We need a battery rabbit for children from three years up. It hops forward over a smooth floor, plays a tune and flashes coloured light that shows from the front and both sides. The child can turn the head by hand, at least 40 degrees each way, and it stays where it's put. I want it white, with strong second colours on the ears and paws. Plan on 200,000 a year. It has to fit a gift box with room for 220 mm long, 120 wide and 220 high, and weigh under 350 g with its cells. It should cover a metre in 15 seconds or less and not tip over, whichever way the head looks.

It runs on 3 V from two AA cells (IEC LR6, up to 14.5 mm across and 50.5 long). One switch cuts everything. A parent needs a tool to reach the cells, and a cell put in backwards must do no harm. Small children will grab the legs while it runs, twist them, and get a finger in beside them. Nothing should break or hurt when they do. It will also fall off tables, and then it mustn't shed small parts or show sharp edges. It has to pass EN 71 and EN 62115.

We're a plastic toy maker with our own moulding shop and a hand assembly line. Our toolroom builds plain two-part moulds, no sliding cores. The people on the line can press, screw, glue and solder, but nobody there can set timing or adjust gears, so it has to go together right or not at all.

# The design

**What the hop asks for**

A metre in 15 s is 67 mm/s. At 1.7 hops a second each hop must gain 40 mm, which legs about 55 mm long can do. The mass limit of 350 g keeps walls at 1.2 to 1.3 mm and the motor small. I estimate that the hop takes 0.03 N m at the crank on average, with peaks that need about 0.10 N m at full speed. Both figures need a test. The harder load is a child who holds or twists a leg.

**One crank for four legs**

A trot would need left and right cranks half a turn apart and would rock the body sideways. A rabbit bounds, so left and right move together and the front pair works against the hind pair.

Front legs on fixed pivots would each need another link, and their soles would lift only 58.6 × (1 − cos 14.5°) = 1.9 mm. Instead each front leg rides on the crank pin, 4 mm off centre, and its lever slides on a post 16 mm from the crank axis. It swings 2 × asin(4/16) = 29° and its pivot rises and falls 8 mm. An 82 mm link runs from the same pin to a 9 mm arm on the hind axle, which swings 53°. The hind soles sweep about 2 × 48.7 × sin 26.4° = 43 mm.

**Making it go forward**

Plain paws would slide back as far as they slide forward. Each front paw therefore has an 11 mm roller with a TPE tyre and a ten-tooth ratchet. A nylon pawl drops on the ratchet by its own weight, so there is no spring to fit. The roller runs free forward and catches backward after at most π × 11/10 = 3.5 mm. The hind toes push. I expect about 55 mm a turn.

**Motor and gears**

A 130 motor gives 1 mN m at 7,500 rpm. A worm could make the reduction in one stage, but at 30% efficiency it leaves 0.001 × 72 × 0.3 = 0.022 N m, less than the hop needs. Three spur stages of module 0.5 (10:36, 10:40, 10:50) also make 72:1. At 65% they give 0.047 N m and 104 rpm. Acetal runs against nylon in every mesh.

**When a child holds a leg**

A sudden 50 N push at a hind paw, 49 mm from its axle, puts about 50 × 0.049 × 4/9 = 1.1 N m on the crank. If the rotor's inertia holds the train, the last mesh sees 1.1/0.0125 = 88 N, and a 4 mm wide tooth about 88/(4 × 0.5 × 0.3) = 147 MPa. That breaks plastic teeth.

So the last gear runs free on a hub and drives through six sloped ridges under a 12 N spring. The ridges bear at their outer ends, 9.3 mm out: 12 × 0.0093 × tan(35° + 11°) = 0.12 N m. The tooth load stays near 9.6 N, or 16 MPa. At stall the motor is rated 3.6 mN m at 1.5 A, but the cells can push only about 1.1 A through it: 0.0036 × 1.1/1.5 × 72 × 0.65 = 0.12 N m, about what the clutch holds. With the rotor's inertia behind it, a leg caught while running should make the clutch slip. Switched on against a held leg, the motor may stall instead, and the fuse has to act. At the crank pin the slip torque means 0.12/0.004 = 30 N in mid-stroke, and more near a dead centre.

**Phasing without adjustment**

The crank shaft is a 4 mm hexagon and the hind axle a 3 mm one, both cut from bar. A hexagon alone allows six positions. Each crank therefore has a key for one keyway in the clutch hub. The left key enters 0.4 mm before the press fit begins, but the right one 0.6 mm after, so the cranks' free bore must be 1 mm deeper. The hind levers meet in half-round dogs. The mouldings butt on each other, so the sawn length of the bars sets nothing.

**Shells that open without slides**

An upper and lower torso would put the hip holes across the draw. Left and right ABS halves let the holes, leg wells and window seats draw sideways, and the drive lies in one half while the other closes. The sound slots and the notches for the back cover's hooks have edges that lean 3°, because steel shuts on steel there. The head splits into face and skull round the neck.

Each colour is its own moulding, so nothing is painted: navy ear inserts, paws and back cover, coral leg caps. The lit chest gem and two flank windows are clear ABS, tinted purple. Polystyrene would be glossy and cheaper but brittle, and the toy will fall off tables. The gem is trapped between the torso halves.

**Head and balance**

An 18 × 1.5 O-ring sits in a 1.34 mm gap at the neck. This 11% squeeze, with silicone grease, should hold the head where it is put. A lug stops it at 45° each way. The head overhangs the front legs, so the cells lie low between the axles and the motor above them. I estimate the centre of mass over 10 mm behind the front soles.

**Cells, current and wires**

The cells lie side by side under a belly door with a tab and a captive screw. At each plus leaf two ribs 6 mm apart pass the cell's pip but hold a flat end just off the free leaf, so a reversed cell should make no contact. The switch breaks the plus lead. Behind it a resettable fuse holds 0.5 A and trips at 1 A. A stalled motor draws 3 V/2.65 Ω = 1.1 A on fresh cells, which should open it. Part-used cells may not, and just under 1 A would leave up to 1² × 2 Ω = 2 W in the stalled winding. So a self-resetting cut-out, which opens at 75 °C, is glued to the flat of the motor's can and wired in series with it. It fits where the cradle is open for the terminals.

One board, drawn bare so far, carries the melody chip, the speaker's transistor, a second transistor that blocks reversed polarity, and four window LEDs. A fifth LED sits in the gem. All leads are soldered, and none crosses a moving joint. Motor, thermal cut-out, speaker, switch, LEDs, O-ring, gear pins and 19 tapping screws are bought.

**Order of work**

1. Glue the cut-out to the motor and solder its tab to the plus terminal. Solder motor, cell box, switch, gem LED and speaker to the board on the bench.
2. Press the gear pins into the right gearbox half, lay in motor, crank shaft, gears, cell box, board and speaker, then screw on the left.
3. Press on the cranks, add links, hind levers and front levers, and run the drive as a module.
4. Lay drive, switch, gem and back cover into the left torso half, close it with four screws and bond in the windows.
5. Stretch on the O-ring and close skull, ears and face round the neck.
6. Screw on the legs, bond the caps over the screws, then fit cells and door.

The bonded caps keep small parts in, but they also rule out repair of the drive. Only the cells are meant to be changed.

**Check against the brief**

- Size: met. It is about 192 mm long with the head straight and 200 high as drawn, or up to about 6 mm more if it stops with the crank pin low. It is 100 wide over the ears, about 101 with the head turned.
- Mass under 350 g: to be tested. Estimates run from 270 to 310 g with cells.
- A metre in 15 s: to be tested. 55 mm a hop would take 10.5 s.
- No tipping: to be tested with the head at both stops.
- Head 40° each way: met, 45°. That it stays put is to be tested.
- Tune, and light from front and sides: not shown yet. Speaker, gem LED and flank windows are drawn, but the chip and the window LEDs have still to be laid out on the board.
- White, with second colours on ears and paws: met, in navy.
- Two AA cells, 3 V, one switch, tool for the door: met, but not yet for the longest cells. Across, 29.4 mm takes 2 × 14.5 = 29. Lengthwise, ribs and lips leave 55.6 − 3.85 − 2.2 = 49.55 mm for 50.5 less a 1 mm pip, which is too tight for a moulding: the lips must be cut back.
- Reversed cell: not met yet. The ribs keep its flat end nearly 0.4 mm off the free leaf, and the groove leaves the contact 0.2 mm of play at its top. That play and 2° too much bend in the 8.6 mm leaf (8.6 × tan 2° = 0.3 mm) could together still close the gap, so the ribs don't stand alone. With both cells reversed, the transistor on the board blocks. With one reversed, a fresh cell against a spent one leaves 1.6 − 0.9 = 0.7 V. A transistor that stays shut only below 0.5 V would let this charge the spent cell, so it must stay shut up to 1.6 V.
- Held or twisted legs: not met yet. The clutch protects the teeth, but a hard wrench at a dead centre bypasses it and can damage a lever or link. Both must be sized for that load, which has to be worked out.
- Trapped finger: not met yet, and to be tested once changed. The 30 N in the front well is the figure I like least. Legs and wells must be reshaped so that no gap that admits a finger closes on it during the stroke.
- Falls, EN 71, EN 62115: not met yet. The tests must wait for the reshaped legs and wells and for levers and links that stand a wrench. After a bad fall it may no longer hop.
- Two-part moulds and no adjustment: met. A crank in the wrong phase stops at least 4.6 mm short.
- 200,000 a year: cavities per mould and hand time per toy have to be worked out.

Three margins are thin. The clutch slips at 0.12 N m against peaks of about 0.10, the fuse holds 0.5 A against an estimated average of 0.45 A, and it trips at 1 A against 1.1 A in a stall. A warm fuse also holds less. Torque and current must be measured, and spring and fuse matched to them, before release. A softer clutch would be kinder to fingers but would click during the hop.

The model that follows doesn't yet have five changes I ask for above: levers and links sized for a wrench, legs and wells that can't trap a finger, a free bore 1 mm deeper in the cranks, shorter lips in the cell box, and a laid-out board whose transistor stays shut up to 1.6 V. All hold up its release, because each guards a child, keeps the toy whole or is needed for it to go together and work.

design.py (build123d, millimetres) builds the pieces and their assembly, and ends with product, the parts list, where each made piece names the folder of its shop programs. Its other words: bodies: what moves as one, the first standing still; joins: how the copies of a body hold; joints: a tree, each at 0 in the pose drawn; holds_by: the pair that keeps a setting, or hand, or load; stops: copies that meet at the end of a range; loops: pins that close a linkage; couples: gears, screws, belts and cables; followers: pushed along until they touch; rolls: how it runs on the floor; springs: their two ends; cables: drawn only; order: each copy with the way it comes from, and how far; show: about six seconds of the product at work; along: threaded on before the wire is fixed; wobbles: wheels off centre; in_place: wound, tied or threaded where it sits; yearly: how many are made in a year; spec: the ratings, loads, sizes and flows of such a product; turn: leaves its place by turning; drives: what moves each axis. Part 1 of 3:

FILE: design.py
"""Hopping rabbit toy: one motor, a slip clutch, a crank that carries the front legs, links to the hind legs, a head that is turned by hand."""

import math
from bisect import bisect
from functools import cache
from itertools import accumulate, product as product_of

from build123d import *


# Side pieces are drawn with X toward the tail, Y up and Z out of the left flank.
SIDE = Location(Plane.XZ)
WALL = 1.3  # shells
THIN = 1.2  # limbs, ears and hidden cases
DRAFT = 0.6
SHUT_OFF = 3  # lean of an opening's edges, where steel shuts on steel
SCAR = 0.6  # room in front of a gate, whose scar stands up to 0.5 proud
CORNER, ROOT = 0.6, 0.4  # radii of inside corners: between walls, and at the roots of small ribs and lugs
PLAY = 0.15
RUN = 0.2  # running clearance, on the diameter
PRESS, PIN_PRESS = 0.05, 0.03  # interference in acetal and in ABS, on the diameter
SLIP = 0.05  # play of a pin or a bonded peg in its hole, on the diameter
PEG_D = 2.2
LIP_LAND, LIP_PLAY, LIP_HIGH = 0.6, 0.1, 0.8  # stepped lip in the seams of torso and head

# Tapping screws for plastics, 2.3 mm
SCREW_D, SCREW_HEAD, SCREW_HEAD_HIGH = 2.3, 4.4, 1.9
PILOT, CLEAR, COUNTERBORE = 1.9, 2.6, 5.0
BOSS_D, TUBE_D, SPIGOT_D = 5.2, 7.4, 4.0
TORSO_SEAT, HEAD_SEAT, CASE_SEAT = 4, 1.5, 2.5  # from the seam to where the head of a screw bears

# Torso, from rump to neck. Rows: back point, belly point, half width, fullness toward back and belly
TORSO = [
    ((81, 92), (80, 33), 28.5, 2.1, 2.9),
    ((44, 100), (44, 25), 30, 2.0, 3.0),
    ((15, 102.5), (14, 23), 30, 2.0, 3.0),
    ((-6, 102.5), (-18, 24), 29.5, 2.0, 3.0),
    ((-18, 102), (-54, 35), 30.5, 1.9, 3.0),
    ((-24, 103), (-71, 55), 29, 1.9, 2.8),
    ((-27, 106), (-73.5, 80), 23, 2.0, 2.6),
    ((-28, 114), (-67, 114), 16, 2.0, 2.4),
]
RUMP = 26
TAIL = [(67, 77), (75, 68), (84, 69), (90, 76), (91.5, 83), (89.5, 88.5), (88, 95), (83, 98), (81, 102), (75, 104.5), (68, 99), (65, 90)]
TAIL_POLE, TAIL_HALF = (77, 86), 11
TAIL_FLUTES = [((79.5, 95), (2.4, 9), -1.3, 1), ((85.5, 84), (2.4, 9), -1.3, 1)]  # as FACE_RELIEF
DECK_AT, DECK_SLOPE = (31, 98.2), 7.5
LEASH_EYE, LEASH_ARCH, LEASH_HOLE = (-9, 102.4), (10, 5.4), (5, 1.4)
WELL_FLOOR = 24.2
FRONT_WELL = [(-16.3, 58), (-23, 75), (-40.5, 82.5), (-57.5, 75), (-64.5, 58), (-61, 38), (-42, 22), (-21, 35)]
HIND_WELL = [(74, 56), (66.8, 75.7), (47.5, 84), (29, 75.5), (22.2, 56), (23.2, 35), (47, 19), (71, 34)]  # 1 mm clear of the thigh with all play taken up
WINDOW_AT, WINDOW_SEAT = (3, 58), 28.2
WINDOW_OVAL, WINDOW_LOBE, WINDOW_LOBES = (13, 12), 4.8, (25.4, 10)
WINDOW_HOLE = (10.5, 9.5)
WINDOW_HIGH, LOBE_HIGH, LOBE_DIMPLE, WINDOW_FLUTES = 4.8, 3.6, (4, 0.5), (-7.5, -2.5, 2.5, 7.5)
PLANT = [(-3.7, 77), (-4.2, 79.7), (-6, 82.4), (-3.3, 81.4), (-1.5, 79), (-2.4, 82.8), (-4.5, 86.2), (-1.4, 84.7), (0.8, 81.5), (0.3, 84.6), (-1.5, 88.2),
         (-0.3, 88.6), (2.2, 83.5), (3.7, 88.4), (4.9, 88.2), (3.7, 81), (5.7, 84.1), (7.9, 85.5), (7.2, 82.3), (5.7, 79.4), (7.8, 80.6), (9.7, 81.1),
         (8.5, 79.2), (7.9, 77)]
LEAVES = [((-2, 87), (-7, 88.3)), ((-1.8, 89), (-5, 92)), ((-0.3, 89.3), (-1.2, 94)), ((4.3, 89), (4.3, 94)), ((5.6, 89), (9.3, 91.8)), ((5.8, 87.4), (11.3, 87.3))]
PLANT_DEEP = 0.4
NECK_SCREW = (-48, 97.5)
CASE_EARS = [(55, 89.5), (-42, 35.5), (66, 43)]  # these pass the gearbox's ears
TORSO_SCREWS = [NECK_SCREW, *CASE_EARS]
SCREW_LAND = 15  # from the seam
SOUND_SLOTS = [48, 52, 56, 60]

# Chest gem and its bezel: half outlines
GEM_AT, GEM_LEAN = (-75.3, 66), 13
GEM = [(0, -15.5), (12.3, -1), (8, 8), (0, 8.5)]  # the top edges lean 3 degrees, for the mould's shut-off in the bezel
BEZEL = [(0, -18.7), (14.6, -1.2), (9.7, 10.2), (0, 10.5)]
GEM_DEEP, GEM_PROUD, GEM_LUG = 8, 4.8, 2

# Back cover: half outline
COVER = [(-34.5, 0), (-31, 4.6), (-17, 10), (2, 12), (19, 10.8), (31.5, 5.8), (35, 0)]
COVER_HIGH = 9.2
HOOKS_X, HOOK_WIDE, HOOK_THICK, HOOK_BARB, HOOK_Z = (-21, 14), 8, 1.5, 1.4, (-3.6, -5)  # two hooks toward each end
VEINS = [-28, -19, -10, -1, 8, 16]

# Neck
NECK_X, COLLAR_Z, NECK_OPENING = -47, 111.5, 24.8
RING_BORE, RING_CORD = 18, 1.5
SPOOL_R, FLANGE_R, CHANNEL, COLLAR_R = 9.1, 13.5, 2.4, 10.44  # the ring is squeezed 11% and runs in silicone grease: the head turns at 0.04 N m
COLLAR_HALF, COLLAR_THICK = 19, 2
LUG_R, LUG_HALF, HEAD_SWING = 18, 4.5, 45
NECK_RIBS, NECK_RIB_FOOT = (-58.5, -36, -31), 98
HEAD_TURN = 33

# Head: X to the rabbit's left, Y up, Z forward from the seam
SEAM = 13  # ahead of the neck's axis
HEAD = [(0, 97), (17, 99.5), (32, 105), (39.5, 116), (38.5, 128), (32.5, 143), (28, 159), (16, 169), (0, 172.5)]
FACE_POLE, FACE_DEEP = (0, 126.5), 26
SKULL_POLE, SKULL_DEEP = (0, 129), 46
FACE_RELIEF = [  # middle, half sizes, rise, squareness
    ((0, 126), (12.5, 10), 12.5, 1.6),  # muzzle
    ((0, 137), (7, 6), 1.5, 1),  # bridge of the nose
    ((0, 153), (15, 15), 4.5, 1),  # forehead
    ((0, 106), (13, 10), 6, 1),  # chin
    ((28, 118), (12, 13), 5, 1),  # cheek
    ((23, 127), (11, 5), 2.5, 1),  # cheekbone
    ((16, 140), (12, 8), -2.5, 1),  # eye socket
    ((13, 147), (7.5, 8), 1.2, 2),  # eye
    ((16, 113), (5, 5), -1, 1),  # dimple
]
PHILTRUM = ((0, 120.5), (0.9, 5), -0.45, 1)
NOSE = [(0, 125.6), (2.9, 126.8), (4.5, 129.8), (3, 132), (0, 132.4)]
NOSE_POLE, NOSE_ROOT, NOSE_HIGH = (0, 129), 33, 7.6
MOUTH = [(0, 107), (4.8, 108.6), (7.8, 113), (8.4, 117.3), (4.5, 117.3), (0, 116.6)]
MOUTH_FLOOR = 25
TOOTH_WIDE, TOOTH_LOW, TOOTH_HIGH = 5.6, 109.2, 2.9
EAR_SCREW, CHEEK_SCREW = (19, 153), (21, 122)
EAR = [(15.3, 161.5), (19.7, 158.3), (27, 160.8), (35.7, 167.3), (41, 175.7), (47, 186.7), (50, 194.5), (47.7, 198.5), (41.5, 199.8), (28.7, 197),
       (17.8, 187.8), (13.4, 174)]
EAR_POLE, EAR_AHEAD, EAR_LEAN, EAR_DEEP = (31, 180), 5.5, 0.12, 12.5
INSERT_SUNK, INSERT_PROUD, INSERT_INSET = 4, 3.6, 0.6
EAR_DISH = 4
EAR_PEGS = [(21, 182), (43, 193.5)]
EAR_LUG, EAR_LUG_R, EAR_SLEEVE = (0.3, 2.8), 5.2, -5.5  # faces of the lug and end of its sleeve, ahead of the seam
EAR_ROOT = [(24.6, 161.5), (15.6, 165)]  # where the root ends within the ear

# Drive: 72:1, shafts and clutch greased
CRANK_AT, THROW, CRANK_ANGLE = (-40, 55), 4, 65
PIN_D, PIN_CORE, HIND_PIN, HIND_PIN_CORE = 8, 3.4, 5, 1.6
POST_AWAY, POST_ANGLE, POST_D, POST_TOP = 16, 120, 6, 19.6
GUIDE_HEAD, GUIDE_LONG = 8, 6  # washer-head screw that keeps a front lever on its post
HIND_AT, HIND_ARM, LINK_LONG = (42.5, 58), 9, 82
MODULE, PINION_TEETH, WHEEL_TEETH = 0.5, 10, (36, 40, 50)
SHIFT, BACKLASH, DEDENDUM = 0.3, 0.14, 1.45  # the backlash comes off the wheels; contact ratio 1.17 with all play taken up
TRAIN_ANGLES = (0, 25, 55)  # from each wheel to the pinion that drives it
PINION_Z, FIRST_Z, SECOND_Z, THIRD_Z = (11.9, 14.7), (6.4, 12.1, 14.4), (0.8, 7, 10), (2, 6)
GEAR_PIN, GEAR_PIN_LONG, GEAR_PIN_TOPS, GEAR_BORE, GEAR_FLOAT, GREASE_DEEP = 2, 20, (16.1, 15), 2.1, 0.2, 1.5
# The second gear's pin sets the gearbox halves on each other; the seats of the first gear's pin and of the far spigots are slots that point at it
PIN_SEAT, SLOT_PLAY = 2.02, 0.4
CRANK_HEX, CRANK_JOURNAL, SHAFT_END = 4, 8.5, 14.2
HIND_HEX, HIND_JOURNAL, AXLE_END = 3, 6.5, 27.5
HEX_TURN = 30  # a flat of each hexagon faces its key
END_FLOAT, END_ROOM = 0.3, 0.4  # each way: the mouldings butt on each other, so a shaft's sawn length sets nothing
KEY_WIDE, KEY_TOP, KEY_LONG, DOG = 2.2, 3.4, 5.6, 4  # a crank's key and a hind lever's half-round dog enter before the press begins
SEAT_LONG, RELIEF = 7.5, 3.7  # the bores of hind levers and clutch hub are without draft over this length, and relieved beyond it
# Slip clutch: holds as the hind toes throw the body up, and lets go when a leg is held or forced
SLIP_TORQUE = 0.12
CLUTCH_D, CLUTCH_FACE, CLUTCH_END, CLUTCH_SLEEVE, CLUTCH_BOSS = 19, 4.2, THIRD_Z[1], 9.4, 12
RIDGES, RIDGE_HIGH, RIDGE_TIP, RIDGE_FLANK = 6, 0.8, 0.8, 35
SEAT_Z, SEAT_TOP, SEAT_FLOOR, SEAT_D = -4.6, -2.6, 1, 16.5
SPRING_WIRE, SPRING_D, SPRING_COILS, SPRING_FREE = 0.9, 14.3, 2.5, 17.5
CASE_TOP = 87.2
CASE = [(-56, 39.5), (-10, 39.5), (30, 41.5), (60, 41.5), (60, 73.5), (14, 73.5), (2, CASE_TOP), (-48, CASE_TOP), (-56, 76)]
CASE_HALF, CRANK_RECESS, HIND_BEARING = 16.1, 13.2, 5
CASE_EAR, CASE_EAR_THICK = 6.5, 1.5
CASE_IN = CASE_HALF - THIN
CASE_EAR_ROOTS = [(55, 72), (-42, 42), (58, 45)]
SWITCH_WIRES_X, LAMP_WIRES_X = 50.2, 22  # where wires leave the gearbox
CASE_SCREWS = [(-45, 78), (-17, 53), (12, 64), (33, 66.5)]
LINK_Z, LEVER_Z, LINK_EYE = (16.4, 18.4), (18.7, 22.2), 2.1
LINK_WIDTHS, LINK_FLANGE = [(0, 8), (8, 8.5), (40, 11), (71, 7.5), (77, 6), (LINK_LONG, 6)], (1.5, 3.4)
STUB_D, STUB_FLATS, STUB_KEY, STUB_ROOT = 9, 6, 6.5, {"front": 11.2, "hind": 9.3}
CRANK_PIN_END, LEVER_WIDE = 26.3, 13
WIRE_EYES = (-38, -10)
MOTOR_FACE, MOTOR_D, MOTOR_FLATS, MOTOR_LONG, MOTOR_SHAFT = 9.8, 20, 15, 25, 2  # 130 motor

# Legs, upright, about their pivots. Rows as for the torso: front point, rear point, thickness, fullness
FRONT_LEG = [((-21, 20.3), (17.5, 20.3), 14.5, 3.2, 3.2), ((-19.3, 0), (17.4, 0), 15.5, 3.2, 3.2), ((-17, -10), (14, -10), 16, 3.3, 3.3),
             ((-16.3, -20), (8.7, -20), 15.7, 3.4, 3.4), ((-17.3, -30), (5.7, -30), 15.5, 3.4, 3.4), ((-17.7, -44), (5.8, -44), 15.5, 3.4, 3.4)]
HIND_LEG = [((-19, 19.5), (26, 19.5), 18, 2.7, 2.7), ((-18, 0), (27, 0), 17, 2.7, 2.7), ((-17.3, -10), (26.7, -10), 16.5, 2.7, 2.7),
            ((-17, -20), (23.5, -20), 16.3, 2.7, 2.7), ((-18, -30), (18, -30), 16.3, 2.8, 2.8), ((-17.3, -44), (12.5, -44), 16.3, 2.9, 2.9)]
FRONT_CUFF = [(-17.8, -37.8), (-15.3, -39.7), (-11.6, -35.8), (-6, -40.2), (-0.8, -37.3), (3, -40.2), (9, -39.5)]
HIND_CUFF = [(-18.2, -33.8), (-16.2, -34.6), (-13.2, -31.6), (-8.9, -36), (-4.4, -34.2), (2, -37.7), (7.3, -35.2), (11, -37.8), (19, -37)]
# rows, round top, cuff, inner face, seat of the cap, middle of the paw, places of the tongues, parting line of the paw
LEGS = {"front": (FRONT_LEG, 19.7, FRONT_CUFF, 25.3, 39.8, 32.8, (-13, 0.5), -50.4), "hind": (HIND_LEG, 22.5, HIND_CUFF, 25.3, 41, 33.3, (-8, 3), -45.7)}
HIND_ANGLE = 15
TONGUE, TONGUE_END = (3.2, 9), -45
CAP_D, CAP_THICK, CAP_SKIRT, CAP_WELL, STUB_BELOW = 15, 2.2, 10, 3.2, 4.7
LEG_BOSS = 12.8
# Paws: half outline, pole, height, swell of the ankle and grooves of the toes, depth of the sole
PAWS = {"front": ([(-30, 0), (-29.2, 2.6), (-27.2, 4.3), (-27.6, 7.3), (-25, 11), (-18, 12.2), (-7, 10.4), (1, 8.6), (5, 5.3), (6.2, 0)], (-11, 0), 12,
                  [((-2, 0), (13, 40), 4, 2), ((7, 0), (7, 40), 6, 1), *[((-23, y), (8, 1.8), -1.1, 1) for y in (-4, 4)]], 6.5),
        "hind": ([(-49.5, 0), (-46.5, 8), (-36, 13.3), (-25, 12.3), (-14, 10.2), (-2, 10.8), (8, 9.6), (13, 5.8), (14.5, 0)], (-14, 0), 12,
                 [((-10, 0), (11, 40), 1.8, 2), ((15, 0), (9, 40), 5, 1), ((-35, 0), (10, 40), 3.5, 1)], 3)}
SOLE_PEGS = {"front": [(-19.5, -6.5), (-19.5, 6.5)], "hind": [(-36, 0), (9.5, 0)]}
# One-way roller: a tyre beside a ratchet, and a pawl that lies on the ratchet by its weight at any tilt of the paw
ROLLER_AT, TYRE_D, TYRE_Z, TYRE_HEX = (-3.2, -53.1), 11, (-3.5, 1), 4
RATCHET_D, RATCHET_ROOT, RATCHET_TEETH = 8, 6.2, 10
AXLE_D, AXLE_HALF, CHEEK = 2.4, 6, 3.9  # trunnions of roller and pawl, and the faces that they run between
BEARING_END = AXLE_HALF + RUN + SCAR  # the gates, on the trunnions' ends, stay clear with the end float taken up
PAWL_AT, PAWL_BARREL, PAWL_Z = (-9.8, 1.4), 3.6, (1.5, 3.7)  # from the roller's axis
PAWL = [(-9.8, 0), (-3.2, 4.3), (0.05, 4.3), (0.05, 3.3), (0.8, 3.3), (1.6, 4.2), (1.6, 5.2), (1, 5.8), (-3.8, 5.8), (-10.4, 2.6)]

# Cells, contacts and electrics
CELL_D, CELL_LONG, CELL_Y, CELL_Z = 14.3, 50.3, 7.3, 35.5  # IEC LR6
BAY_X, BAY_HALF, BAY_RIM, BAY_ROOF = (-13.6, 42), 14.7, 30, 43
BAY_FLANGE, DOOR_X, DOOR_HALF = (-25, 47), (-23.5, 42.5), 15.2
DOOR_SCREW, DOOR_SEAT, DOOR_FLOOR = (-18.5, 0), 27.9, 1.6
DOOR_RIBS, DOOR_TAB = (0, 28), (27.2, 28.6)
CAPTIVE_LONG, CAPTIVE_NECK = 13, (1.7, 7)  # driven once through the door, the screw then turns free on its neck; pulling it out takes 140 N
KEY_GAP, KEY_DEEP, LIP_DEEP = 6, 3.85, 2.2
MARK, MARK_DEEP, SIGN = (36, 9), 0.2, (6, 1.2)  # outline of a cell, with plus and minus, sunk in the roof
STRIP, STRIP_RADIUS, LEAF_ANGLE, TIP_ANGLE, LEAF_TIP = 0.3, 1.8, 15, 50, 2.3
CONTACT_TOP, CONTACT_HALF, CONTACT_BAR, LEAF_ROOT, LEAF_HALF, LEAF_GAP = 47, 5.3, 2, 2.5, 2.7, 0.6
LEAF_FREE = 5  # degrees more than it sits, so that it presses on cells of 49.2 to 50.5
TAG_HALF, TAG_ROOT, TAG_LONG, TAG_ANGLE, TAG_HOLE = 1.7, 0.4, 3.6, 80, 1.5
BOARD_AT, BOARD_THICK, BOARD_BODY, BOARD_ARMS = (7, 0, 48.5), 1.2, (28, 29.4), (12, 48)
PADS = {"supply": (11, -9), "speaker": (11, 0), "lamp": (11, 9), "motor": (-0.5, 9)}
PAD_PITCH = 3.6
SPEAKER_AT, SPEAKER_D, SPEAKER_DEEP = (58.5, 57.5), 29, 5
SWITCH_AT, SWITCH_TILT, SWITCH_BODY, SWITCH_TRAVEL = (55, 29.8), 13, (11, 5.6, 5), 3
LED_D, WIRE = 3, 0.9


def polar(at, far, angle):
    return at[0] + far * math.cos(math.radians(angle)), at[1] + far * math.sin(math.radians(angle))


def bearing(a, b):
    return math.degrees(math.atan2(b[1] - a[1], b[0] - a[0]))


def slope(angle):
    return math.tan(math.radians(angle))


CRANK_DISC = 2 * THROW + PIN_D + 1.5
CRANK_WELL = CRANK_DISC + 2 * CORNER + RUN
SPRING_FITTED = THIRD_Z[0] - SEAT_Z
CENTRES = [MODULE * (PINION_TEETH + teeth) / 2 for teeth in WHEEL_TEETH]
SECOND_AT = polar(CRANK_AT, CENTRES[2], TRAIN_ANGLES[2])
FIRST_AT = polar(SECOND_AT, CENTRES[1], TRAIN_ANGLES[1])
MOTOR_AT = polar(FIRST_AT, CENTRES[0], TRAIN_ANGLES[0])
GEAR_PINS = list(zip((FIRST_AT, SECOND_AT), GEAR_PIN_TOPS))
PIN_AT = polar(CRANK_AT, THROW, CRANK_ANGLE)
POST_AT = polar(CRANK_AT, POST_AWAY, POST_ANGLE)
LEVER_ANGLE = bearing(PIN_AT, POST_AT)
SPAN = math.dist(HIND_AT, PIN_AT)
ARM_ANGLE = bearing(HIND_AT, PIN_AT) - math.degrees(math.acos((SPAN**2 + HIND_ARM**2 - LINK_LONG**2) / (2 * SPAN * HIND_ARM)))
ARM_AT = polar(HIND_AT, HIND_ARM, ARM_ANGLE)
KEY_ANGLE = {"front": LEVER_ANGLE, "hind": ARM_ANGLE - HIND_ANGLE}
CONTACT_ENDS = [(BAY_X[0], 1, [(0, CELL_Y + CONTACT_HALF)]), (BAY_X[1], -1, [(-CELL_Y, CONTACT_HALF), (CELL_Y, CONTACT_HALF)])]
PLUS_ENDS = [(BAY_X[0], 1, CELL_Y), (BAY_X[1], -1, -CELL_Y)]
TRUNNIONS = [(ROLLER_AT[0] + x, ROLLER_AT[1] + y - LEGS["front"][7]) for x, y in ((0, 0), PAWL_AT)]
LEAF_RISE = (BAY_X[1] - BAY_X[0] - CELL_LONG) / 2
LEAF_LONG = (LEAF_RISE - STRIP - (2 * STRIP_RADIUS + STRIP) * (1 - math.cos(math.radians(LEAF_ANGLE)))) / math.sin(math.radians(LEAF_ANGLE))
BEND = STRIP_RADIUS + STRIP / 2
CONTACT_HIGH = LEAF_ROOT + BEND * math.radians(LEAF_ANGLE + TIP_ANGLE) + LEAF_LONG + LEAF_TIP
TAG_FLAT = TAG_ROOT + BEND * math.radians(TAG_ANGLE) + TAG_LONG
TAG_FOLD = Pos(0, TAG_ROOT, STRIP_RADIUS + STRIP) * Rot(TAG_ANGLE, 0, 0) * Pos(0, 0, -STRIP_RADIUS - STRIP)
DECK = Pos(*DECK_AT) * Rot(0, 0, -DECK_SLOPE) * Rot(-90, 0, 0)
CHEST = Pos(*GEM_AT) * Rot(0, 0, GEM_LEAN) * Rot(0, -90, 0)
SWITCH = Pos(*SWITCH_AT) * Rot(0, 0, SWITCH_TILT)
BASE = (Align.CENTER, Align.CENTER, Align.MIN)


# ---------------------------------------------------------------- drafted features and lofted skins

def post(at, z0, z1, d, draft=DRAFT):
    """A round post or hole, d across at z0, that widens by the draft toward z1."""
    long = abs(z1 - z0)
    with BuildPart(Plane((*at, z0), x_dir=(1, 0, 0), z_dir=(0, 0, z1 - z0))) as feature:
        if draft:
            Cone(d / 2, d / 2 + long * slope(draft), long, align=BASE)
        else:
            Cylinder(d / 2, long, align=BASE)
    return feature.solid()


def rib(xs, ys, z0, z1, draft=DRAFT, lean=0.0):
    """A rib or slot, of these limits at z0, that widens by the draft toward z1 and may lean toward Y."""
    with BuildPart() as feature:
        for z in (z0, z1):
            grow, shift = (abs(z - z0) * slope(angle) for angle in (draft, lean))
            with BuildSketch(Plane((sum(xs) / 2, sum(ys) / 2 + shift, z))):
                Rectangle(abs(xs[1] - xs[0]) + 2 * grow, abs(ys[1] - ys[0]) + 2 * grow)
        loft(ruled=True)
    return feature.solid()


def pilot(at, z0, z1):
    """The cored hole for a tapping screw that enters at z0."""
    return post(at, z0, z1, PILOT, -DRAFT)


def edges_at(shape, z):
    """The edges that lie flat at this height."""
    return shape.edges().filter_by(lambda edge: all(abs((edge @ t).Z - z) < 0.001 for t in (0, 0.3, 0.6, 1)))


def main_flat(shape):
    """The largest flat face that looks up."""
    return shape.faces().filter_by(Plane.XY).filter_by(lambda face: face.normal_at().Z > 0).sort_by(SortBy.AREA)[-1]


def boss_roots(shape, places, beyond):
    """Where the bosses at these places meet the inside of a shell, further than beyond from the seam."""
    return shape.edges().filter_by(lambda edge: edge.is_closed and (edge @ 0).Z > beyond and min(math.dist(tuple(edge @ 0)[:2], at) for at in places) < TUBE_D)


def about(middle, half):
    return middle - half, middle + half


def both_x(half):
    return [*half, *[(-x, y) for x, y in half[-2:0:-1]]]


def both_y(half):
    return [*half, *[(x, -y) for x, y in half[-2:0:-1]]][::-1]


def loop(points):
    """A smooth closed wire through the points."""
    return Wire([Edge.make_spline([Vector(p) for p in points], periodic=True, parameters=list(range(len(points) + 1)))])


def outline(points, count, grow=0.0):
    """Evenly spaced points on the smooth closed curve through the given ones (anticlockwise), moved outward by grow."""
    laps = Edge.make_spline([Vector(p) for p in points * 3], periodic=True)  # the middle lap has no kink where it closes
    return [laps @ t + (laps % t).cross(Vector(0, 0, grow)) for t in ((1 + k / count) / 3 for k in range(count))]


def prism(points, z0, z1, grow=0.0, draft=DRAFT, place=lambda p: p):
    """A drafted prism on a smooth outline."""
    levels = (z0, grow), (z1, grow + abs(z1 - z0) * slope(draft))
    return Solid.make_loft([loop([place(p + Vector(0, 0, z)) for p in outline(points, 48, g)]) for z, g in levels], ruled=True)


def quarter(wide, high, fullness, steps):
    """(out, up) at evenly spaced steps, 0 to 1, along a quarter of a full oval that leans in for draft."""
    fine = [(abs(math.cos(t)) ** (2 / fullness), math.sin(t) ** (2 / fullness)) for t in (k * math.pi / 400 for k in range(201))]
    run = [0, *accumulate(math.hypot((b[0] - a[0]) * wide, (b[1] - a[1]) * high) for a, b in zip(fine, fine[1:]))]
    spots = []
    for step in steps:
        k = min(bisect(run, step * run[-1]), 200) - 1
        t = (step * run[-1] - run[k]) / (run[k + 1] - run[k])
        out, up = (a + (b - a) * t for a, b in zip(fine[k], fine[k + 1]))
        spots.append((out * (1 - 0.025 * up * min(high / wide, 1)), up))
    return spots


def dome(rim, pole, high, fullness, wall=0.0, foot=0.0, relief=(), round_off=0.0, grow=0.0, dish=0.0, rings=14, count=40, place=lambda p: p):
    """A solid that rises from a smooth rim to a pole, lofted through rings; relief swells or dents it, dish sinks its middle.
    With wall: the room inside. It reaches foot below Z = 0."""
    pole = Vector(pole)
    spokes = [p - pole for p in outline(rim, count, grow)]
    mean = sum(s.length for s in spokes) / count

    def point(spoke, out, up):
        p = pole + spoke * out * (1 + round_off * (1 - out) * (mean / spoke.length - 1))
        swell = sum(rise * math.exp(-((((p.X - x) / a) ** 2 + ((p.Y - y) / b) ** 2) ** power)) for (x, y), (a, b), rise, power in relief)
        return Vector(p.X, p.Y, up * (high + swell) - dish * (1 - out**2.5) ** 3)

    grid = [[point(s, *spot) for s in spokes] for spot in quarter(mean, high, fullness, [0.97 * k / rings for k in range(rings + 1)])]
    if wall:
        grid = [[p - (ring[(i + 1) % count] - ring[i - 1]).cross(grid[min(k + 1, rings)][i] - grid[max(k - 1, 0)][i]).normalized() * wall
                 for i, p in enumerate(ring)] for k, ring in enumerate(grid)]
    top = sum(p.Z for p in grid[-1]) / count
    grid[0], grid[-1] = [Vector(p.X, p.Y, -foot) for p in grid[0]], [Vector(p.X, p.Y, top) for p in grid[-1]]
    return Solid.make_loft([loop([place(p) for p in ring]) for ring in grid])


def limb(rows, cap, wall=0.0, foot=0.0, base=0.0, sections=18):
    """Half a body on Z = base, lofted through rows and rounded over the length cap at its first end. With wall: the room inside."""
    table = [(*a, *b, *rest) for a, b, *rest in rows]
    middles = [((r[0] + r[2]) / 2, (r[1] + r[3]) / 2) for r in table]
    run, last = [0, *accumulate(math.dist(a, b) for a, b in zip(middles, middles[1:]))], len(rows) - 1
    rates = [[(v - u) / (run[j] - run[i]) for u, v in zip(table[i], table[j])] for i, j in ((max(k - 1, 0), min(k + 1, last)) for k in range(last + 1))]
    turns = [0.05 + (math.pi / 2 - 0.05) * k / 9 for k in range(10)]
    stations = [(wall + (cap - wall) * (1 - math.cos(t)), math.sin(t)) for t in turns] + [(cap + (run[-1] - cap) * k / sections, 1) for k in range(1, sections + 1)]

    def row(along):
        k = min(bisect(run, along), last) - 1
        h = run[k + 1] - run[k]
        t = (along - run[k]) / h
        ax, ay, bx, by, *rest = ((1 + 2 * t) * (1 - t) ** 2 * a + t * (1 - t) ** 2 * h * p + t * t * (3 - 2 * t) * b + t * t * (t - 1) * h * q
                                 for a, b, p, q in zip(table[k], table[k + 1], rates[k], rates[k + 1]))
        return Vector(ax, ay, base), Vector(bx, by, base), *rest

    wires = []
    for along, size in stations:
        a, b, half, full_a, full_b = row(along)
        across = (a - b).normalized()
        inset_a, inset_b = (wall / max(across.cross((ahead - here).normalized()).length, 0.6) for here, ahead in zip((a, b), row(along + 0.1)))
        a, b = a - across * inset_a, b + across * inset_b
        middle, wide, half, steps = (a + b) / 2, (a - b).length / 2, half - wall, [i / 9 for i in range(10)]
        spots = quarter(wide, half, full_a, steps) + [(-out, up) for out, up in quarter(wide, half, full_b, steps)[-2::-1]]
        points = [middle + across * wide * size * out + Vector(0, 0, up * (half * size + foot) - foot) for out, up in spots]
        wires.append(Wire([Edge.make_spline(points, parameters=list(range(len(points)))), Edge.make_line(points[-1], points[0])]))
    return Solid.make_loft(wires)


def turned(profile, at=(0, 0)):
    """A solid of revolution about an upright axis (Y) through at."""
    return Pos(at[0], 0, at[1]) * Solid.revolve(Face(Wire.make_polygon(profile)), 360, Axis.Y).rotate(Axis.Y, 90)


# ---------------------------------------------------------------- torso

@cache
def torso_skin(wall=0.0):
    return limb(TORSO, RUMP, wall, foot=0.3 + wall / 4)


def tail(wall=0.0):
    return dome(TAIL, TAIL_POLE, TAIL_HALF, 2.2, wall, 0.5 + wall / 3, TAIL_FLUTES, 0.5, rings=14, count=48)


def wells(wall=0.0):
    hollows = [prism(well, WELL_FLOOR - wall, 36, wall * 0.9, 1.5) for well in (FRONT_WELL, HIND_WELL)]
    return hollows if wall else [hollow.fillet(CORNER, edges_at(hollow, WELL_FLOOR)) for hollow in hollows]


def above_deck(wall=0.0):
    return DECK * Pos(0, 0, -wall) * Rot(DRAFT, 0, 0) * rib((-42, 42), (-24, 3), 0, 12, 0)


def above_neck(wall=0.0):
    seat = COLLAR_Z - CHANNEL / 2 - wall
    return turned([(0, seat + 0.3), (FLANGE_R, seat - 0.2), (NECK_OPENING - 1.5, seat - 3), (NECK_OPENING - 1.5, 125), (0, 125)], (NECK_X, 0))


def neck_spool():
    low, high = about(COLLAR_Z, CHANNEL / 2)
    return turned([(0, low - 1), (SPOOL_R, low - 1), (SPOOL_R, high - 0.05), (FLANGE_R, high + 0.15), (FLANGE_R, high + 1.6), (0, high + 2.2)], (NECK_X, 0))


def neck_bore(wall=WALL):
    return turned([(0, COLLAR_Z - 6), (SPOOL_R - wall, COLLAR_Z - 6), (SPOOL_R - wall, COLLAR_Z + 3.1 - wall), (0, COLLAR_Z + 3.4 - wall)], (NECK_X, 0))


def torso_seam(inset, top=104.6):
    """What lies within the torso's outline at the seam, below the neck."""
    with BuildPart() as inside:
        add(torso_skin(inset))
        add(above_deck(inset), mode=Mode.SUBTRACT)
        add(tail(inset))
        add(rib((-100, 100), (0, top), 0, 0.5, 0), mode=Mode.INTERSECT)
    return Sketch(inside.faces().filter_by(Plane.XY).group_by(Axis.Z)[0])


def lip(shell, within):
    """The inner part of a shell's rim, carried past the seam."""
    with BuildPart() as step:
        with BuildSketch():
            add([face for face in shell.faces().filter_by(Plane.XY) if abs(face.center().Z) < 0.001])
            add(within, mode=Mode.INTERSECT)
        extrude(amount=LIP_HIGH, dir=(0, 0, -1))
    return step.solids()


def hook_spans():
    """For each of the cover's hooks: its two ends on the rim, as x and the half width there."""
    rim = [p for p in outline(both_y(COVER), 720) if p.Y > 0]
    return [[(x, round(min(rim, key=lambda p: abs(p.X - x)).Y, 1)) for x in about(middle, HOOK_WIDE / 2)] for middle in HOOKS_X]


def along_rim(span, way, inner, outer, z0, z1, wider=0.0, draft=0.0):
    """A bar that follows the cover's rim on one side, between two distances from it. Toward z1 it leans outward and its ends draw in, by the draft."""
    (x0, y0), (x1, y1) = span
    rise = (y1 - y0) / (x1 - x0)
    with BuildPart() as bar:
        for z in (z0, z1):
            lean = abs(z - z0) * slope(draft)
            ends = [(x0 - wider + lean, y0 - rise * (wider - lean) + lean), (x1 + wider - lean, y1 + rise * (wider - lean) + lean)]
            with BuildSketch(Plane.XY.offset(z)):
                Polygon(*[(x, way * (y + inner)) for x, y in ends], *[(x, way * (y + outer)) for x, y in ends[::-1]], align=None)
        loft(ruled=True)
    return bar.solid()


def hook_notch(span):
    """Runs from the seam to a hook's back."""
    (x0, y0), (x1, y1) = span
    with BuildPart() as notch:
        add(Rot(90, 0, 0) * rib(about((x0 + x1) / 2, HOOK_WIDE / 2 + PLAY), (HOOK_Z[0] - 0.3, 2), max(y0, y1) + 0.6, -2, SHUT_OFF))
        add(along_rim(span, -1, -20, 2 * PLAY, HOOK_Z[1] - 1, 4, 2), mode=Mode.INTERSECT)
    return DECK * notch.solid()


def chest_polygon(half, depth, grow=0.0):
    """Half a pentagon on the chest, carried 1 past the seam."""
    (_, tip), side, top, (_, ridge) = half
    points = [(-1, tip - (side[1] - tip) / side[0] - 1.5 * grow), (side[0] + 1.2 * grow, side[1]), (top[0] + 0.6 * grow, top[1] + grow), (-1, ridge + grow)]
    return CHEST * Wire.make_polygon([(x, y, depth - 0.02 * x) for x, y in points])


def gem_notch():
    return Solid.make_loft([chest_polygon(GEM, 1, PLAY), chest_polygon(GEM, -GEM_DEEP - 1, PLAY + 0.1)], ruled=True)


def belly_notches():
    """For the door and the switch's knob."""
    return [rib((DOOR_X[0] - PLAY, DOOR_X[1] + PLAY), (18, 29.5), DOOR_HALF + PLAY, -2),
            SWITCH * rib(about(0, 1.5 + SWITCH_TRAVEL / 2 + 0.5), (-5, 1), 1.9, -2)]


def leaning_notches():
    """For the cover's hooks and the sound."""
    return [*map(hook_notch, hook_spans()), *[rib((68, 85), about(y, 0.7), 8, -2, SHUT_OFF) for y in SOUND_SLOTS]]


def window_sketch(grow=0.0):
    with BuildSketch() as candy:
        Ellipse(WINDOW_OVAL[0] + grow, WINDOW_OVAL[1] + grow)
        with GridLocations(*WINDOW_LOBES, 2, 2):
            Circle(WINDOW_LOBE + grow)
        Rectangle(WINDOW_LOBES[0] + 3, 4)
    return candy.sketch


def window_pad(wall):
    return rib(about(WINDOW_AT[0], 19 + wall), about(WINDOW_AT[1], WINDOW_OVAL[1] + wall), WINDOW_SEAT - wall, 34, 2)


def plant():
    with BuildPart() as relief:
        with BuildSketch(Plane.XY.offset(12)):
            Polygon(*PLANT[::-1], align=None)
            for root, tip in LEAVES:
                with BuildLine():
                    SagittaArc(root, tip, 1.1)
                    SagittaArc(tip, root, 1.1)
                make_face()
        extrude(amount=20)
        add(torso_skin(PLANT_DEEP), mode=Mode.SUBTRACT)
    return relief.part


@cache
def torso_half():
    """What both halves share."""
    long, wide, high = SWITCH_BODY
    with BuildPart() as room:
        add(torso_skin(WALL))
        add(wells(WALL + 0.1), mode=Mode.SUBTRACT)
        fillet(room.edges(Select.NEW).filter_by(lambda edge: (edge @ 0.5).Z > WELL_FLOOR), ROOT)
        add(above_neck(WALL), mode=Mode.SUBTRACT)
        fillet(room.edges(Select.NEW).sort_by(SortBy.LENGTH)[-1], CORNER)
        add(above_deck(WALL), mode=Mode.SUBTRACT)
        add([tail(WALL), neck_bore()])
        add(window_pad(WALL), mode=Mode.SUBTRACT)
        add([rib(about(x, 0.6), (NECK_RIB_FOOT, COLLAR_Z), 0, 28) for x in NECK_RIBS], mode=Mode.SUBTRACT)  # carry the head
        # Flat ledges for the cover's hooks
        add([DECK * Rot(90, 0, 0) * rib(about(x, HOOK_WIDE / 2 + 2.1), (HOOK_Z[0] + 0.25, 1), -2, 20) for x in HOOKS_X], mode=Mode.SUBTRACT)
        # Seats of the gem's lug and of the switch
        add(CHEST * Rot(0, 90, 0) * rib((3, GEM_DEEP + 1.5), (-5.2, 3.2), 12.7, 26), mode=Mode.SUBTRACT)
        add(SWITCH * rib(about(0, long / 2 + 1.4), (-1.5, high + 1.4), -2, 26).cut(rib(about(0, long / 2 - 1), (0.6, high - 0.1), -3, 27, -DRAFT)),
            mode=Mode.SUBTRACT)
    with BuildPart() as half:
        add(torso_skin())
        add([above_deck(), above_neck()], mode=Mode.SUBTRACT)
        add([tail(), neck_spool()])
        add(Solid.make_loft([chest_polygon(BEZEL, depth, grow) for depth, grow in ((0, -0.7), (-0.25, -0.2), (-0.9, 0.2), (-9, 2))], ruled=True))
        with BuildSketch(Plane((*LEASH_EYE, -1))):
            SlotOverall(*LEASH_ARCH)
        extrude(amount=2.4)
        add(rib((NECK_X + SPOOL_R - 1, NECK_X + LUG_R), (COLLAR_Z + 1.6, COLLAR_Z + 4.2), LUG_HALF, -1))  # stop lug
        split(bisect_by=Plane.XY)
        add([*wells(), plant()], mode=Mode.SUBTRACT)
        add(room.part, mode=Mode.SUBTRACT)
        neck = half.edges().filter_by(GeomType.CIRCLE).filter_by(lambda edge: (edge @ 0.5).Y > COLLAR_Z - CHANNEL / 2 - 0.5)
        fillet(neck.filter_by(lambda edge: SPOOL_R - WALL - 0.1 < edge.radius < SPOOL_R + 0.1), ROOT)
        extrude(Pos(*WINDOW_AT, WINDOW_SEAT) * window_sketch(PLAY), 5, mode=Mode.SUBTRACT)
        with BuildSketch(Plane((*WINDOW_AT, 25))):
            Ellipse(*WINDOW_HOLE)
        extrude(amount=6, mode=Mode.SUBTRACT)
        with BuildSketch(Plane((LEASH_EYE[0], LEASH_EYE[1] + LEASH_HOLE[1] / 2 + 0.1, -1))):
            SlotOverall(*LEASH_HOLE)
        extrude(amount=4, mode=Mode.SUBTRACT)
        add([post(CRANK_AT, 21, 25, STUB_ROOT["front"] + 2 * THROW + 1.2, 0), post(HIND_AT, 21, 25, STUB_ROOT["hind"] + 1.1, 0)], mode=Mode.SUBTRACT)
        add([gem_notch(), *belly_notches(), *leaning_notches()], mode=Mode.SUBTRACT)
        add(CHEST * Rot(0, 90, 0) * rib((GEM_DEEP - GEM_LUG - PLAY, GEM_DEEP + PLAY), (-3.7, 1.7), 15.3, 10, 0), mode=Mode.SUBTRACT)
        add([SWITCH * rib(about(0, long / 2 + PLAY), (0, high + PLAY), wide / 2 + PLAY, -1, 0),
             SWITCH * rib(about(0, long / 2 - 1.2), (1, high + 3), 1.2, -1, 0)], mode=Mode.SUBTRACT)
    return half.part


def within_torso(features):
    """These features, ended in the middle of the torso's wall."""
    with BuildPart() as trimmed:
        add(features)
        add(torso_skin(WALL / 2), mode=Mode.INTERSECT)
        add([*wells(WALL / 2), above_deck(WALL / 2)], mode=Mode.SUBTRACT)
    return trimmed.part


def make_torso_left():
    with BuildPart() as half:
        add(torso_half())
        add(within_torso([post(at, CASE_EAR_THICK, 30, BOSS_D) for at in TORSO_SCREWS]))
        fillet(boss_roots(half, TORSO_SCREWS, 10), ROOT)
        add(lip(torso_half(), torso_seam(LIP_LAND + LIP_PLAY)))
        add(post(NECK_SCREW, -CASE_EAR_THICK, CASE_EAR_THICK + 0.5, BOSS_D - 0.2))
        add([post(at, CASE_EAR_THICK + 1, -CASE_EAR_THICK - 0.8, SPIGOT_D, -DRAFT) for at in TORSO_SCREWS])
        add([pilot(at, -2.4, 11) for at in TORSO_SCREWS], mode=Mode.SUBTRACT)
    return half.part


def screw_land(wall=0.0):
    """Blunts the edge where the belly screw's tube runs out of the skin"""
    x, y = CASE_EARS[1]
    return rib(about(x, 1.8 + wall), (y - 8, y), SCREW_LAND - wall, 35)


def make_torso_right():
    with BuildPart() as half:
        add(torso_half())
        extrude(torso_seam(LIP_LAND, 104.8), LIP_HIGH + PLAY, dir=(0, 0, 1), mode=Mode.SUBTRACT)
        add(within_torso([post(at, CASE_EAR_THICK, 30, TUBE_D) for at in TORSO_SCREWS]))
        fillet(boss_roots(half, TORSO_SCREWS, 10), ROOT)
        # Webs that tie two tubes to the back and to the belly
        add(within_torso([rib(about(x, 3), (y, wall_y), CASE_EAR_THICK, 30) for (x, y), wall_y in zip(CASE_EARS, (DECK_AT[1], 24))]))
        for at in TORSO_SCREWS:
            add([post(at, TORSO_SEAT, 35, COUNTERBORE), post(at, 0, TORSO_SEAT + 1, CLEAR, 0), post(at, 0, CASE_EAR_THICK + 1, SPIGOT_D + PLAY, 0)], mode=Mode.SUBTRACT)
        add(screw_land(), mode=Mode.SUBTRACT)
        mirror(about=Plane.XY, mode=Mode.REPLACE)
    return half.part


def belly(wall=0.0):
    """The torso over the door, upright and from both sides."""
    with BuildPart() as body:
        add(SIDE * torso_skin(wall))
        add(rib((-40, 60), (-25, 0), 15, 40 + wall, 0), mode=Mode.INTERSECT)
        mirror(about=Plane.XZ)
    return body.part


def make_door():
    """The belly door"""
    with BuildPart() as room:
        add(belly(WALL))
        add(post(DOOR_SCREW, DOOR_SEAT, 20, TUBE_D, 2), mode=Mode.SUBTRACT)
        add([rib(about(x, 0.5), (-11, 11), CELL_Z - CELL_D / 2 - 0.3, 20, 1) for x in DOOR_RIBS], mode=Mode.SUBTRACT)
    with BuildPart() as door:
        add(belly())
        add(rib(DOOR_X, about(0, DOOR_HALF), 20, 33, 0), mode=Mode.INTERSECT)
        add(room.part, mode=Mode.SUBTRACT)
        add(rib((DOOR_X[1] - 1.6, DOOR_X[1] - 0.02), (-4.2, 4.2), 25.8, BAY_RIM - 0.1, -1))
        add(rib((DOOR_X[1] - 1, DOOR_X[1] + 2.8), (-4, 4), *DOOR_TAB, 0))
        add([post(DOOR_SCREW, DOOR_SEAT - DOOR_FLOOR, 20, COUNTERBORE, 0), post(DOOR_SCREW, 20, 30, PILOT, 0)], mode=Mode.SUBTRACT)
    return door.part


def cover_dome(wall=0.0):
    return dome(both_y(COVER), (2, 0), COVER_HIGH, 2.1, wall, foot=wall / 2, rings=10, count=56)


def make_back_cover():
    with BuildPart() as veins:
        with BuildSketch(Plane.XY.offset(2)):
            for x in VEINS:
                Polygon((x, 0), (x + 4, -6), (x + 4.8, -6), (x + 0.8, 0), (x + 4.8, 6), (x + 4, 6), align=None)
        extrude(amount=COVER_HIGH)
        add(cover_dome(0.3), mode=Mode.SUBTRACT)
    hooks = list(product_of(hook_spans(), (1, -1)))
    with BuildPart() as room:
        add(cover_dome(WALL))
        add([along_rim(span, way, 0.15 - HOOK_THICK, 1, 0.4, COVER_HIGH, draft=-DRAFT) for span, way in hooks], mode=Mode.SUBTRACT)  # roots of the hooks
    with BuildPart() as cover:
        add(cover_dome())
        add([room.part, veins.part], mode=Mode.SUBTRACT)
        for span, way in hooks:  # hooks under the torso's ledges
            add(along_rim(span, way, 0.15 - HOOK_THICK, 0.15, 0.4, HOOK_Z[1], draft=DRAFT))
            add(along_rim(span, way, -1, 0.2 + HOOK_BARB, *HOOK_Z, -0.5))
    return cover.part

def make_gem():
    with BuildPart() as room:
        with BuildSketch(Plane.XY.offset(-GEM_DEEP)):
            Polygon(*both_x(GEM), align=None)
            offset(amount=-WALL, kind=Kind.INTERSECTION)
        extrude(amount=GEM_DEEP + GEM_PROUD - 2, taper=1.5)
        fillet(room.edges().filter_by(Axis.Z, tolerance=5).sort_by(Axis.Y)[:5], 1.5 * CORNER)
        add(post((0, 0), -GEM_DEEP, GEM_PROUD - 1, 5.2), mode=Mode.SUBTRACT)  # socket of the 3 mm LED
        fillet(edges_at(room, GEM_PROUD - 2), CORNER)
    with BuildPart() as gem:
        for z, shrink in ((-GEM_DEEP, 0), (GEM_PROUD - 1.6, -0.2)):
            with BuildSketch(Plane.XY.offset(z)):
                Polygon(*both_x(GEM), align=None)
                offset(amount=shrink, kind=Kind.INTERSECTION)
        with BuildSketch(Plane.XY.offset(GEM_PROUD)):
            Polygon(*both_x(GEM), align=None)
            offset(amount=-2.4, kind=Kind.INTERSECTION)
        loft(ruled=True)
        add(rib((-15, 15), (-3.5, 1.5), -GEM_DEEP, GEM_LUG - GEM_DEEP, 0))  # lugs
        fillet(edges_at(gem, GEM_LUG - GEM_DEEP).filter_by(lambda edge: abs(edge.center().X) < GEM[1][0]), ROOT)
        add(room.part, mode=Mode.SUBTRACT)
        add(post((0, 0), -GEM_DEEP, GEM_PROUD - 3, LED_D + 2 * SLIP, 0), mode=Mode.SUBTRACT)
    return gem.part


def window_dome(wall=0.0):
    oval = [(WINDOW_OVAL[0] * math.cos(math.radians(a)), WINDOW_OVAL[1] * math.sin(math.radians(a))) for a in range(0, 360, 30)]
    return dome(oval, (0, 0), WINDOW_HIGH - wall, 2.8, foot=0.2 + wall, grow=-2 * wall, rings=8, count=24)


def make_window():
    across, deep = LOBE_DIMPLE
    ball = (across**2 / 4 + deep**2) / (2 * deep)
    with BuildPart() as flutes:
        add([rib(about(x, 0.3), (-8, 8), 1, WINDOW_HIGH + 1, 3) for x in WINDOW_FLUTES])
        add(window_dome(0.25), mode=Mode.SUBTRACT)
    with BuildPart() as window:
        with GridLocations(*WINDOW_LOBES, 2, 2):
            Cylinder(WINDOW_LOBE, LOBE_HIGH, align=BASE)
        fillet(window.edges().group_by(Axis.Z)[-1], 2.2)
        with Locations((0, 0, LOBE_HIGH - deep + ball)), GridLocations(*WINDOW_LOBES, 2, 2):
            Sphere(ball, rotation=(90, 0, 0), mode=Mode.SUBTRACT)
        Box(WINDOW_LOBES[0] + 3, 4, 2.2, align=BASE)
        add(window_dome())
        split(bisect_by=Plane.XY)
        add(flutes.part, mode=Mode.SUBTRACT)
        with BuildSketch():
            Ellipse(WINDOW_HOLE[0] - 0.1, WINDOW_HOLE[1] - 0.1)
        extrude(amount=-WALL)  # collar
        add(window_dome(1.9), mode=Mode.SUBTRACT)
        with GridLocations(WINDOW_LOBES[0] + 1, WINDOW_LOBES[1], 2, 2):
            Cone(2.8, 2.2, 1.5, align=BASE, mode=Mode.SUBTRACT)
    return window.part


# ---------------------------------------------------------------- head and ears

def face_dome(wall=0.0):
    relief = FACE_RELIEF + [((-x, y), *rest) for (x, y), *rest in FACE_RELIEF if x] + ([] if wall else [PHILTRUM])
    return dome(both_x(HEAD), FACE_POLE, FACE_DEEP, 3, wall, wall / 2, relief, 0.5, rings=26, count=72)


def skull_dome(wall=0.0):
    return dome(both_x(HEAD), SKULL_POLE, SKULL_DEEP, 2.1, wall, wall / 2, round_off=1, count=72)


def mouth(wall=0.0):
    return prism(both_x(MOUTH), MOUTH_FLOOR - wall, 45, wall, 1.5)


def teeth():
    with BuildPart() as pair:
        with BuildSketch(Plane.XY.offset(MOUTH_FLOOR - 0.5)) as front:
            Polygon((0.6 - TOOTH_WIDE, TOOTH_LOW), (TOOTH_WIDE - 0.6, TOOTH_LOW), (TOOTH_WIDE + 0.5, 118), (-TOOTH_WIDE - 0.5, 118), align=None)
            fillet(front.vertices().group_by(Axis.Y)[0], 3)
        extrude(amount=TOOTH_HIGH + 0.5)
        fillet(pair.edges().group_by(Axis.Z)[-1], 0.6)
        add(rib((-0.1, 0.1), (TOOTH_LOW - 1, 119), MOUTH_FLOOR + TOOTH_HIGH - 0.4, MOUTH_FLOOR + TOOTH_HIGH + 1, 25), mode=Mode.SUBTRACT)
    return pair.part


def head_screws():
    return [(way * x, y) for x, y in (EAR_SCREW, CHEEK_SCREW) for way in (1, -1)]


def on_ear(p):
    """A point given from the ear's leaning rim."""
    return p + Vector(0, 0, EAR_AHEAD + EAR_LEAN * (p.Y - EAR_POLE[1]))


def ear_dome(wall=0.0, grow=0.0):
    return dome(EAR, EAR_POLE, EAR_DEEP + grow, 4.6, wall, wall / 2, grow=grow, place=lambda p: on_ear(Vector(p.X, p.Y, -p.Z)))


def insert_dome(wall=0.0):
    return dome(EAR, EAR_POLE, INSERT_SUNK + INSERT_PROUD, 5, wall, wall / 2, grow=-INSERT_INSET, dish=EAR_DISH, rings=16,
                place=lambda p: on_ear(p - Vector(0, 0, INSERT_SUNK)))


def ear_sockets(way):
    """The two openings for the ears, in the face (1) or, mirrored, in the skull (-1)."""
    if way > 0:
        socket = dome(EAR, EAR_POLE, 8 + INSERT_PROUD + 0.3, 7, grow=0.5, rings=16, place=lambda p: on_ear(p - Vector(0, 0, 8)))
    else:
        socket = ear_dome(grow=0.25).mirror(Plane.XY)
    return [socket, socket.mirror(Plane.YZ)]


def neck_opening(way):
    """The opening round the neck; in the skull it runs straight from the axis to the seam."""
    opening = turned([(0, 80), (NECK_OPENING, 80), (NECK_OPENING, COLLAR_Z - 1.6), (0, COLLAR_Z - 1.6)], (0, -way * SEAM))
    if way > 0:
        return opening
    return opening.fuse(Solid.make_loft([Wire.make_polygon([(-r, 80, z), (r, 80, z), (r, COLLAR_Z - 1.6, z), (-r, COLLAR_Z - 1.6, z)])
                                         for r, z in ((NECK_OPENING - 0.1, SEAM), (NECK_OPENING - 0.1 + (SEAM + 2) * slope(SHUT_OFF), -2))], ruled=True))


def collar_hole(way):
    return turned([(0, 108), (COLLAR_R, 108), (COLLAR_R, 114), (0, 114)], (0, -way * SEAM))


def floored(skin, z0):
    """The room in a half of the head, less the floor, which starts at z0: thick where it runs in the neck's channel, thin toward the cheeks"""
    with BuildPart() as room:
        add(skin)
        add(rib(about(0, 45), about(COLLAR_Z, THIN / 2), z0, 50), mode=Mode.SUBTRACT)
        fillet(room.edges(Select.NEW).filter_by(lambda edge: (edge @ 0.5).Z > SEAM + 1), ROOT)
        add(rib(about(0, COLLAR_HALF), about(COLLAR_Z, COLLAR_THICK / 2), z0, 50), mode=Mode.SUBTRACT)
    return room.part


def head_seam(inset, gap):
    """A band inside the head's outline at the seam, broken at the floor of the head."""
    with BuildSketch() as band:
        add(Face(loop(outline(both_x(HEAD), 72, -inset))))
        add(Face(loop(outline(both_x(HEAD), 72, -WALL - 0.6))), mode=Mode.SUBTRACT)
        with Locations((0, COLLAR_Z)):
            Rectangle(100, gap, mode=Mode.SUBTRACT)
    return band.sketch


def make_face_shell():
    with BuildPart() as room:
        add(floored(face_dome(WALL), -SEAM))
        add(mouth(WALL), mode=Mode.SUBTRACT)
        add([post(at, -2, 45, BOSS_D - 0.4) for at in head_screws()], mode=Mode.SUBTRACT)
        fillet(boss_roots(room, head_screws(), 10), ROOT)
    with BuildPart() as face:
        add(face_dome())
        add(dome(both_x(NOSE), NOSE_POLE, NOSE_HIGH, 3, rings=8, count=20, place=lambda p: p + Vector(0, 0, NOSE_ROOT)))
        add([room.part, mouth()], mode=Mode.SUBTRACT)
        add(teeth())
        add(rib((-15, 15), about(COLLAR_Z, COLLAR_THICK / 2), PLAY - SEAM, 0.5))
        add([neck_opening(1), collar_hole(1), *ear_sockets(1)], mode=Mode.SUBTRACT)
        add([post(at, -1, EAR_LUG[1], TUBE_D + 2, 0) for at in head_screws()], mode=Mode.SUBTRACT)
        add(lip(face.part, head_seam(LIP_LAND + LIP_PLAY, 4)))
        add([post(at, EAR_LUG[1] + 0.5, EAR_LUG[1] - 0.8, SPIGOT_D, -DRAFT) for at in head_screws()])
        add([pilot(at, EAR_LUG[1] - 0.9, 13) for at in head_screws()], mode=Mode.SUBTRACT)
    return face.part


def make_skull():
    stop = LUG_R * math.sin(math.radians(HEAD_SWING)) + LUG_HALF * math.cos(math.radians(HEAD_SWING))
    with BuildPart() as room:
        add(floored(skull_dome(WALL), SEAM))
        add([rib((way * stop, way * (stop + WALL)), (COLLAR_Z, COLLAR_Z + 4.5), SEAM + 7, 50) for way in (1, -1)], mode=Mode.SUBTRACT)  # stops
        add([post(at, -2, 50, TUBE_D) for at in head_screws()], mode=Mode.SUBTRACT)
        fillet(boss_roots(room, head_screws(), 10), ROOT)
    with BuildPart() as skull:
        add(skull_dome())
        add(room.part, mode=Mode.SUBTRACT)
        add([neck_opening(-1), collar_hole(-1), *ear_sockets(-1)], mode=Mode.SUBTRACT)
        extrude(head_seam(LIP_LAND, 3.6), LIP_HIGH + PLAY, dir=(0, 0, 1), mode=Mode.SUBTRACT)
        for at in head_screws():
            add(post(at, 1, -EAR_LUG[at[1] == CHEEK_SCREW[1]], TUBE_D - 0.4, -1))
            add([post(at, HEAD_SEAT, 50, COUNTERBORE), post(at, -3, 2, CLEAR, 0), post(at, 1 - EAR_LUG[1], -4, SPIGOT_D + PLAY, 0)], mode=Mode.SUBTRACT)
        mirror(about=Plane.XY, mode=Mode.REPLACE)
    return skull.part


def ear_pegs(z0, z1, d, draft=0.0):
    return [post(at, on_ear(Vector(*at, z0)).Z, on_ear(Vector(*at, z1)).Z, d, draft) for at in EAR_PEGS]


def make_ear_left():
    """Its root is a deep sleeve that slips over a tube of the skull; the face's boss and a head screw clamp it there."""
    with BuildPart() as room:
        add(ear_dome(THIN))
        add(ear_pegs(-2.5, -14, 4.4, DRAFT), mode=Mode.SUBTRACT)
    with BuildPart() as ear:
        add(ear_dome())
        with BuildSketch(Plane.XY.offset(EAR_LUG[1])):
            Polygon(polar(EAR_SCREW, EAR_LUG_R, 172), polar(EAR_SCREW, EAR_LUG_R, -3), *EAR_ROOT, align=None)
            with Locations(EAR_SCREW):
                Circle(EAR_LUG_R)
        extrude(amount=EAR_SLEEVE - EAR_LUG[1], taper=DRAFT)
        add(room.part, mode=Mode.SUBTRACT)
        add([post(EAR_SCREW, EAR_LUG[0], -14, TUBE_D + PLAY), post(EAR_SCREW, -1, 4, CLEAR, 0), post(EAR_SCREW, EAR_LUG[1] - 1, 4, SPIGOT_D + PLAY, 0)], mode=Mode.SUBTRACT)
        add(ear_pegs(0, -8.5, PEG_D + SLIP), mode=Mode.SUBTRACT)
    return ear.part


def ear_middle(size, z0, z1):
    """A prism on the ear's outline, scaled about its pole."""
    return prism([Vector(EAR_POLE) * (1 - size) + Vector(p) * size for p in EAR], z0, z1, 0, 0, on_ear)


def make_insert_left():
    with BuildPart() as room:
        add(insert_dome(THIN))
        add(ear_pegs(-6, 5, PEG_D), mode=Mode.SUBTRACT)
    with BuildPart() as insert:
        add(insert_dome())
        add([room.part, ear_middle(1.1, 0, -6).cut(ear_middle(0.72, 1, -7))], mode=Mode.SUBTRACT)
        add(ear_pegs(0.5, -7, PEG_D))
    return insert.part


def other_hand(piece, plane):
    with BuildPart() as mirrored:
        mirror(piece, about=plane)
    return mirrored.part


def make_ear_right():
    return other_hand(make_ear_left(), Plane.YZ)


def make_insert_right():
    return other_hand(make_insert_left(), Plane.YZ)


# ---------------------------------------------------------------- legs and paws

def past_cuff(cuff, up, lift=0.0, z=(24, 46), draft=1.5):
    """All that lies above (1) or below (-1) a wavy cuff."""
    def section(level, rise):
        wave = [Vector(x, y + rise, level) for x, y in cuff]
        corners = [wave[-1], wave[-1] + Vector(0, up * 30), wave[0] + Vector(0, up * 30), wave[0]]
        ways = [Vector(1, 0)] * len(wave)
        return Wire([Edge.make_spline(wave, ways), *[Edge.make_line(a, b) for a, b in zip(corners, corners[1:])]])
    return Solid.make_loft([section(z[0], lift), section(z[1], lift + (z[1] - z[0]) * slope(draft))], ruled=True)


def leg_skin(kind, wall=0.0):
    rows, top, _, inner, *_ = LEGS[kind]
    return limb(rows, top, wall, foot=0.2 + wall / 4, base=inner, sections=10)


def stub_sketch(grow=0.0):
    with BuildSketch() as key:
        Circle(STUB_D / 2 + grow)
        Rectangle(STUB_FLATS + 2 * grow, STUB_D + 1, mode=Mode.INTERSECT)
    return key.sketch


def leg(kind):
    _, _, cuff, inner, seat, middle, tongues, _ = LEGS[kind]
    end = seat - STUB_BELOW
    with BuildPart() as room:
        add(leg_skin(kind, THIN))
        add(past_cuff(cuff, -1, 2), mode=Mode.SUBTRACT)
        add([post((0, 0), seat - WALL, 50, CAP_D + 2.8, 0), post((0, 0), end - STUB_KEY + 0.5, 50, LEG_BOSS)], mode=Mode.SUBTRACT)
        add(rib((-0.5, 0.5), (-18, 30), end - 3, 50), mode=Mode.SUBTRACT)
    with BuildPart() as shell:
        add(leg_skin(kind))
        split(bisect_by=Plane.XY.offset(inner))
        add(past_cuff(cuff, -1), mode=Mode.SUBTRACT)
        add([rib(about(x, TONGUE[0] / 2), (TONGUE_END, -30), *about(middle, TONGUE[1] / 2), -DRAFT) for x in tongues])
        add(room.part, mode=Mode.SUBTRACT)
        add([post((0, 0), seat, 50, CAP_D + 2 * PLAY, 1), post((0, 0), seat - CAP_WELL, 50, CAP_SKIRT + SLIP, 0), post((0, 0), 20, 50, CLEAR, 0)],
            mode=Mode.SUBTRACT)
        extrude(Pos(0, 0, end) * Rot(0, 0, KEY_ANGLE[kind]) * stub_sketch(0.05), -STUB_KEY, taper=-DRAFT, mode=Mode.SUBTRACT)
    return shell.part


def make_front_leg_left():
    return leg("front")


def make_front_leg_right():
    return other_hand(leg("front"), Plane.XY)
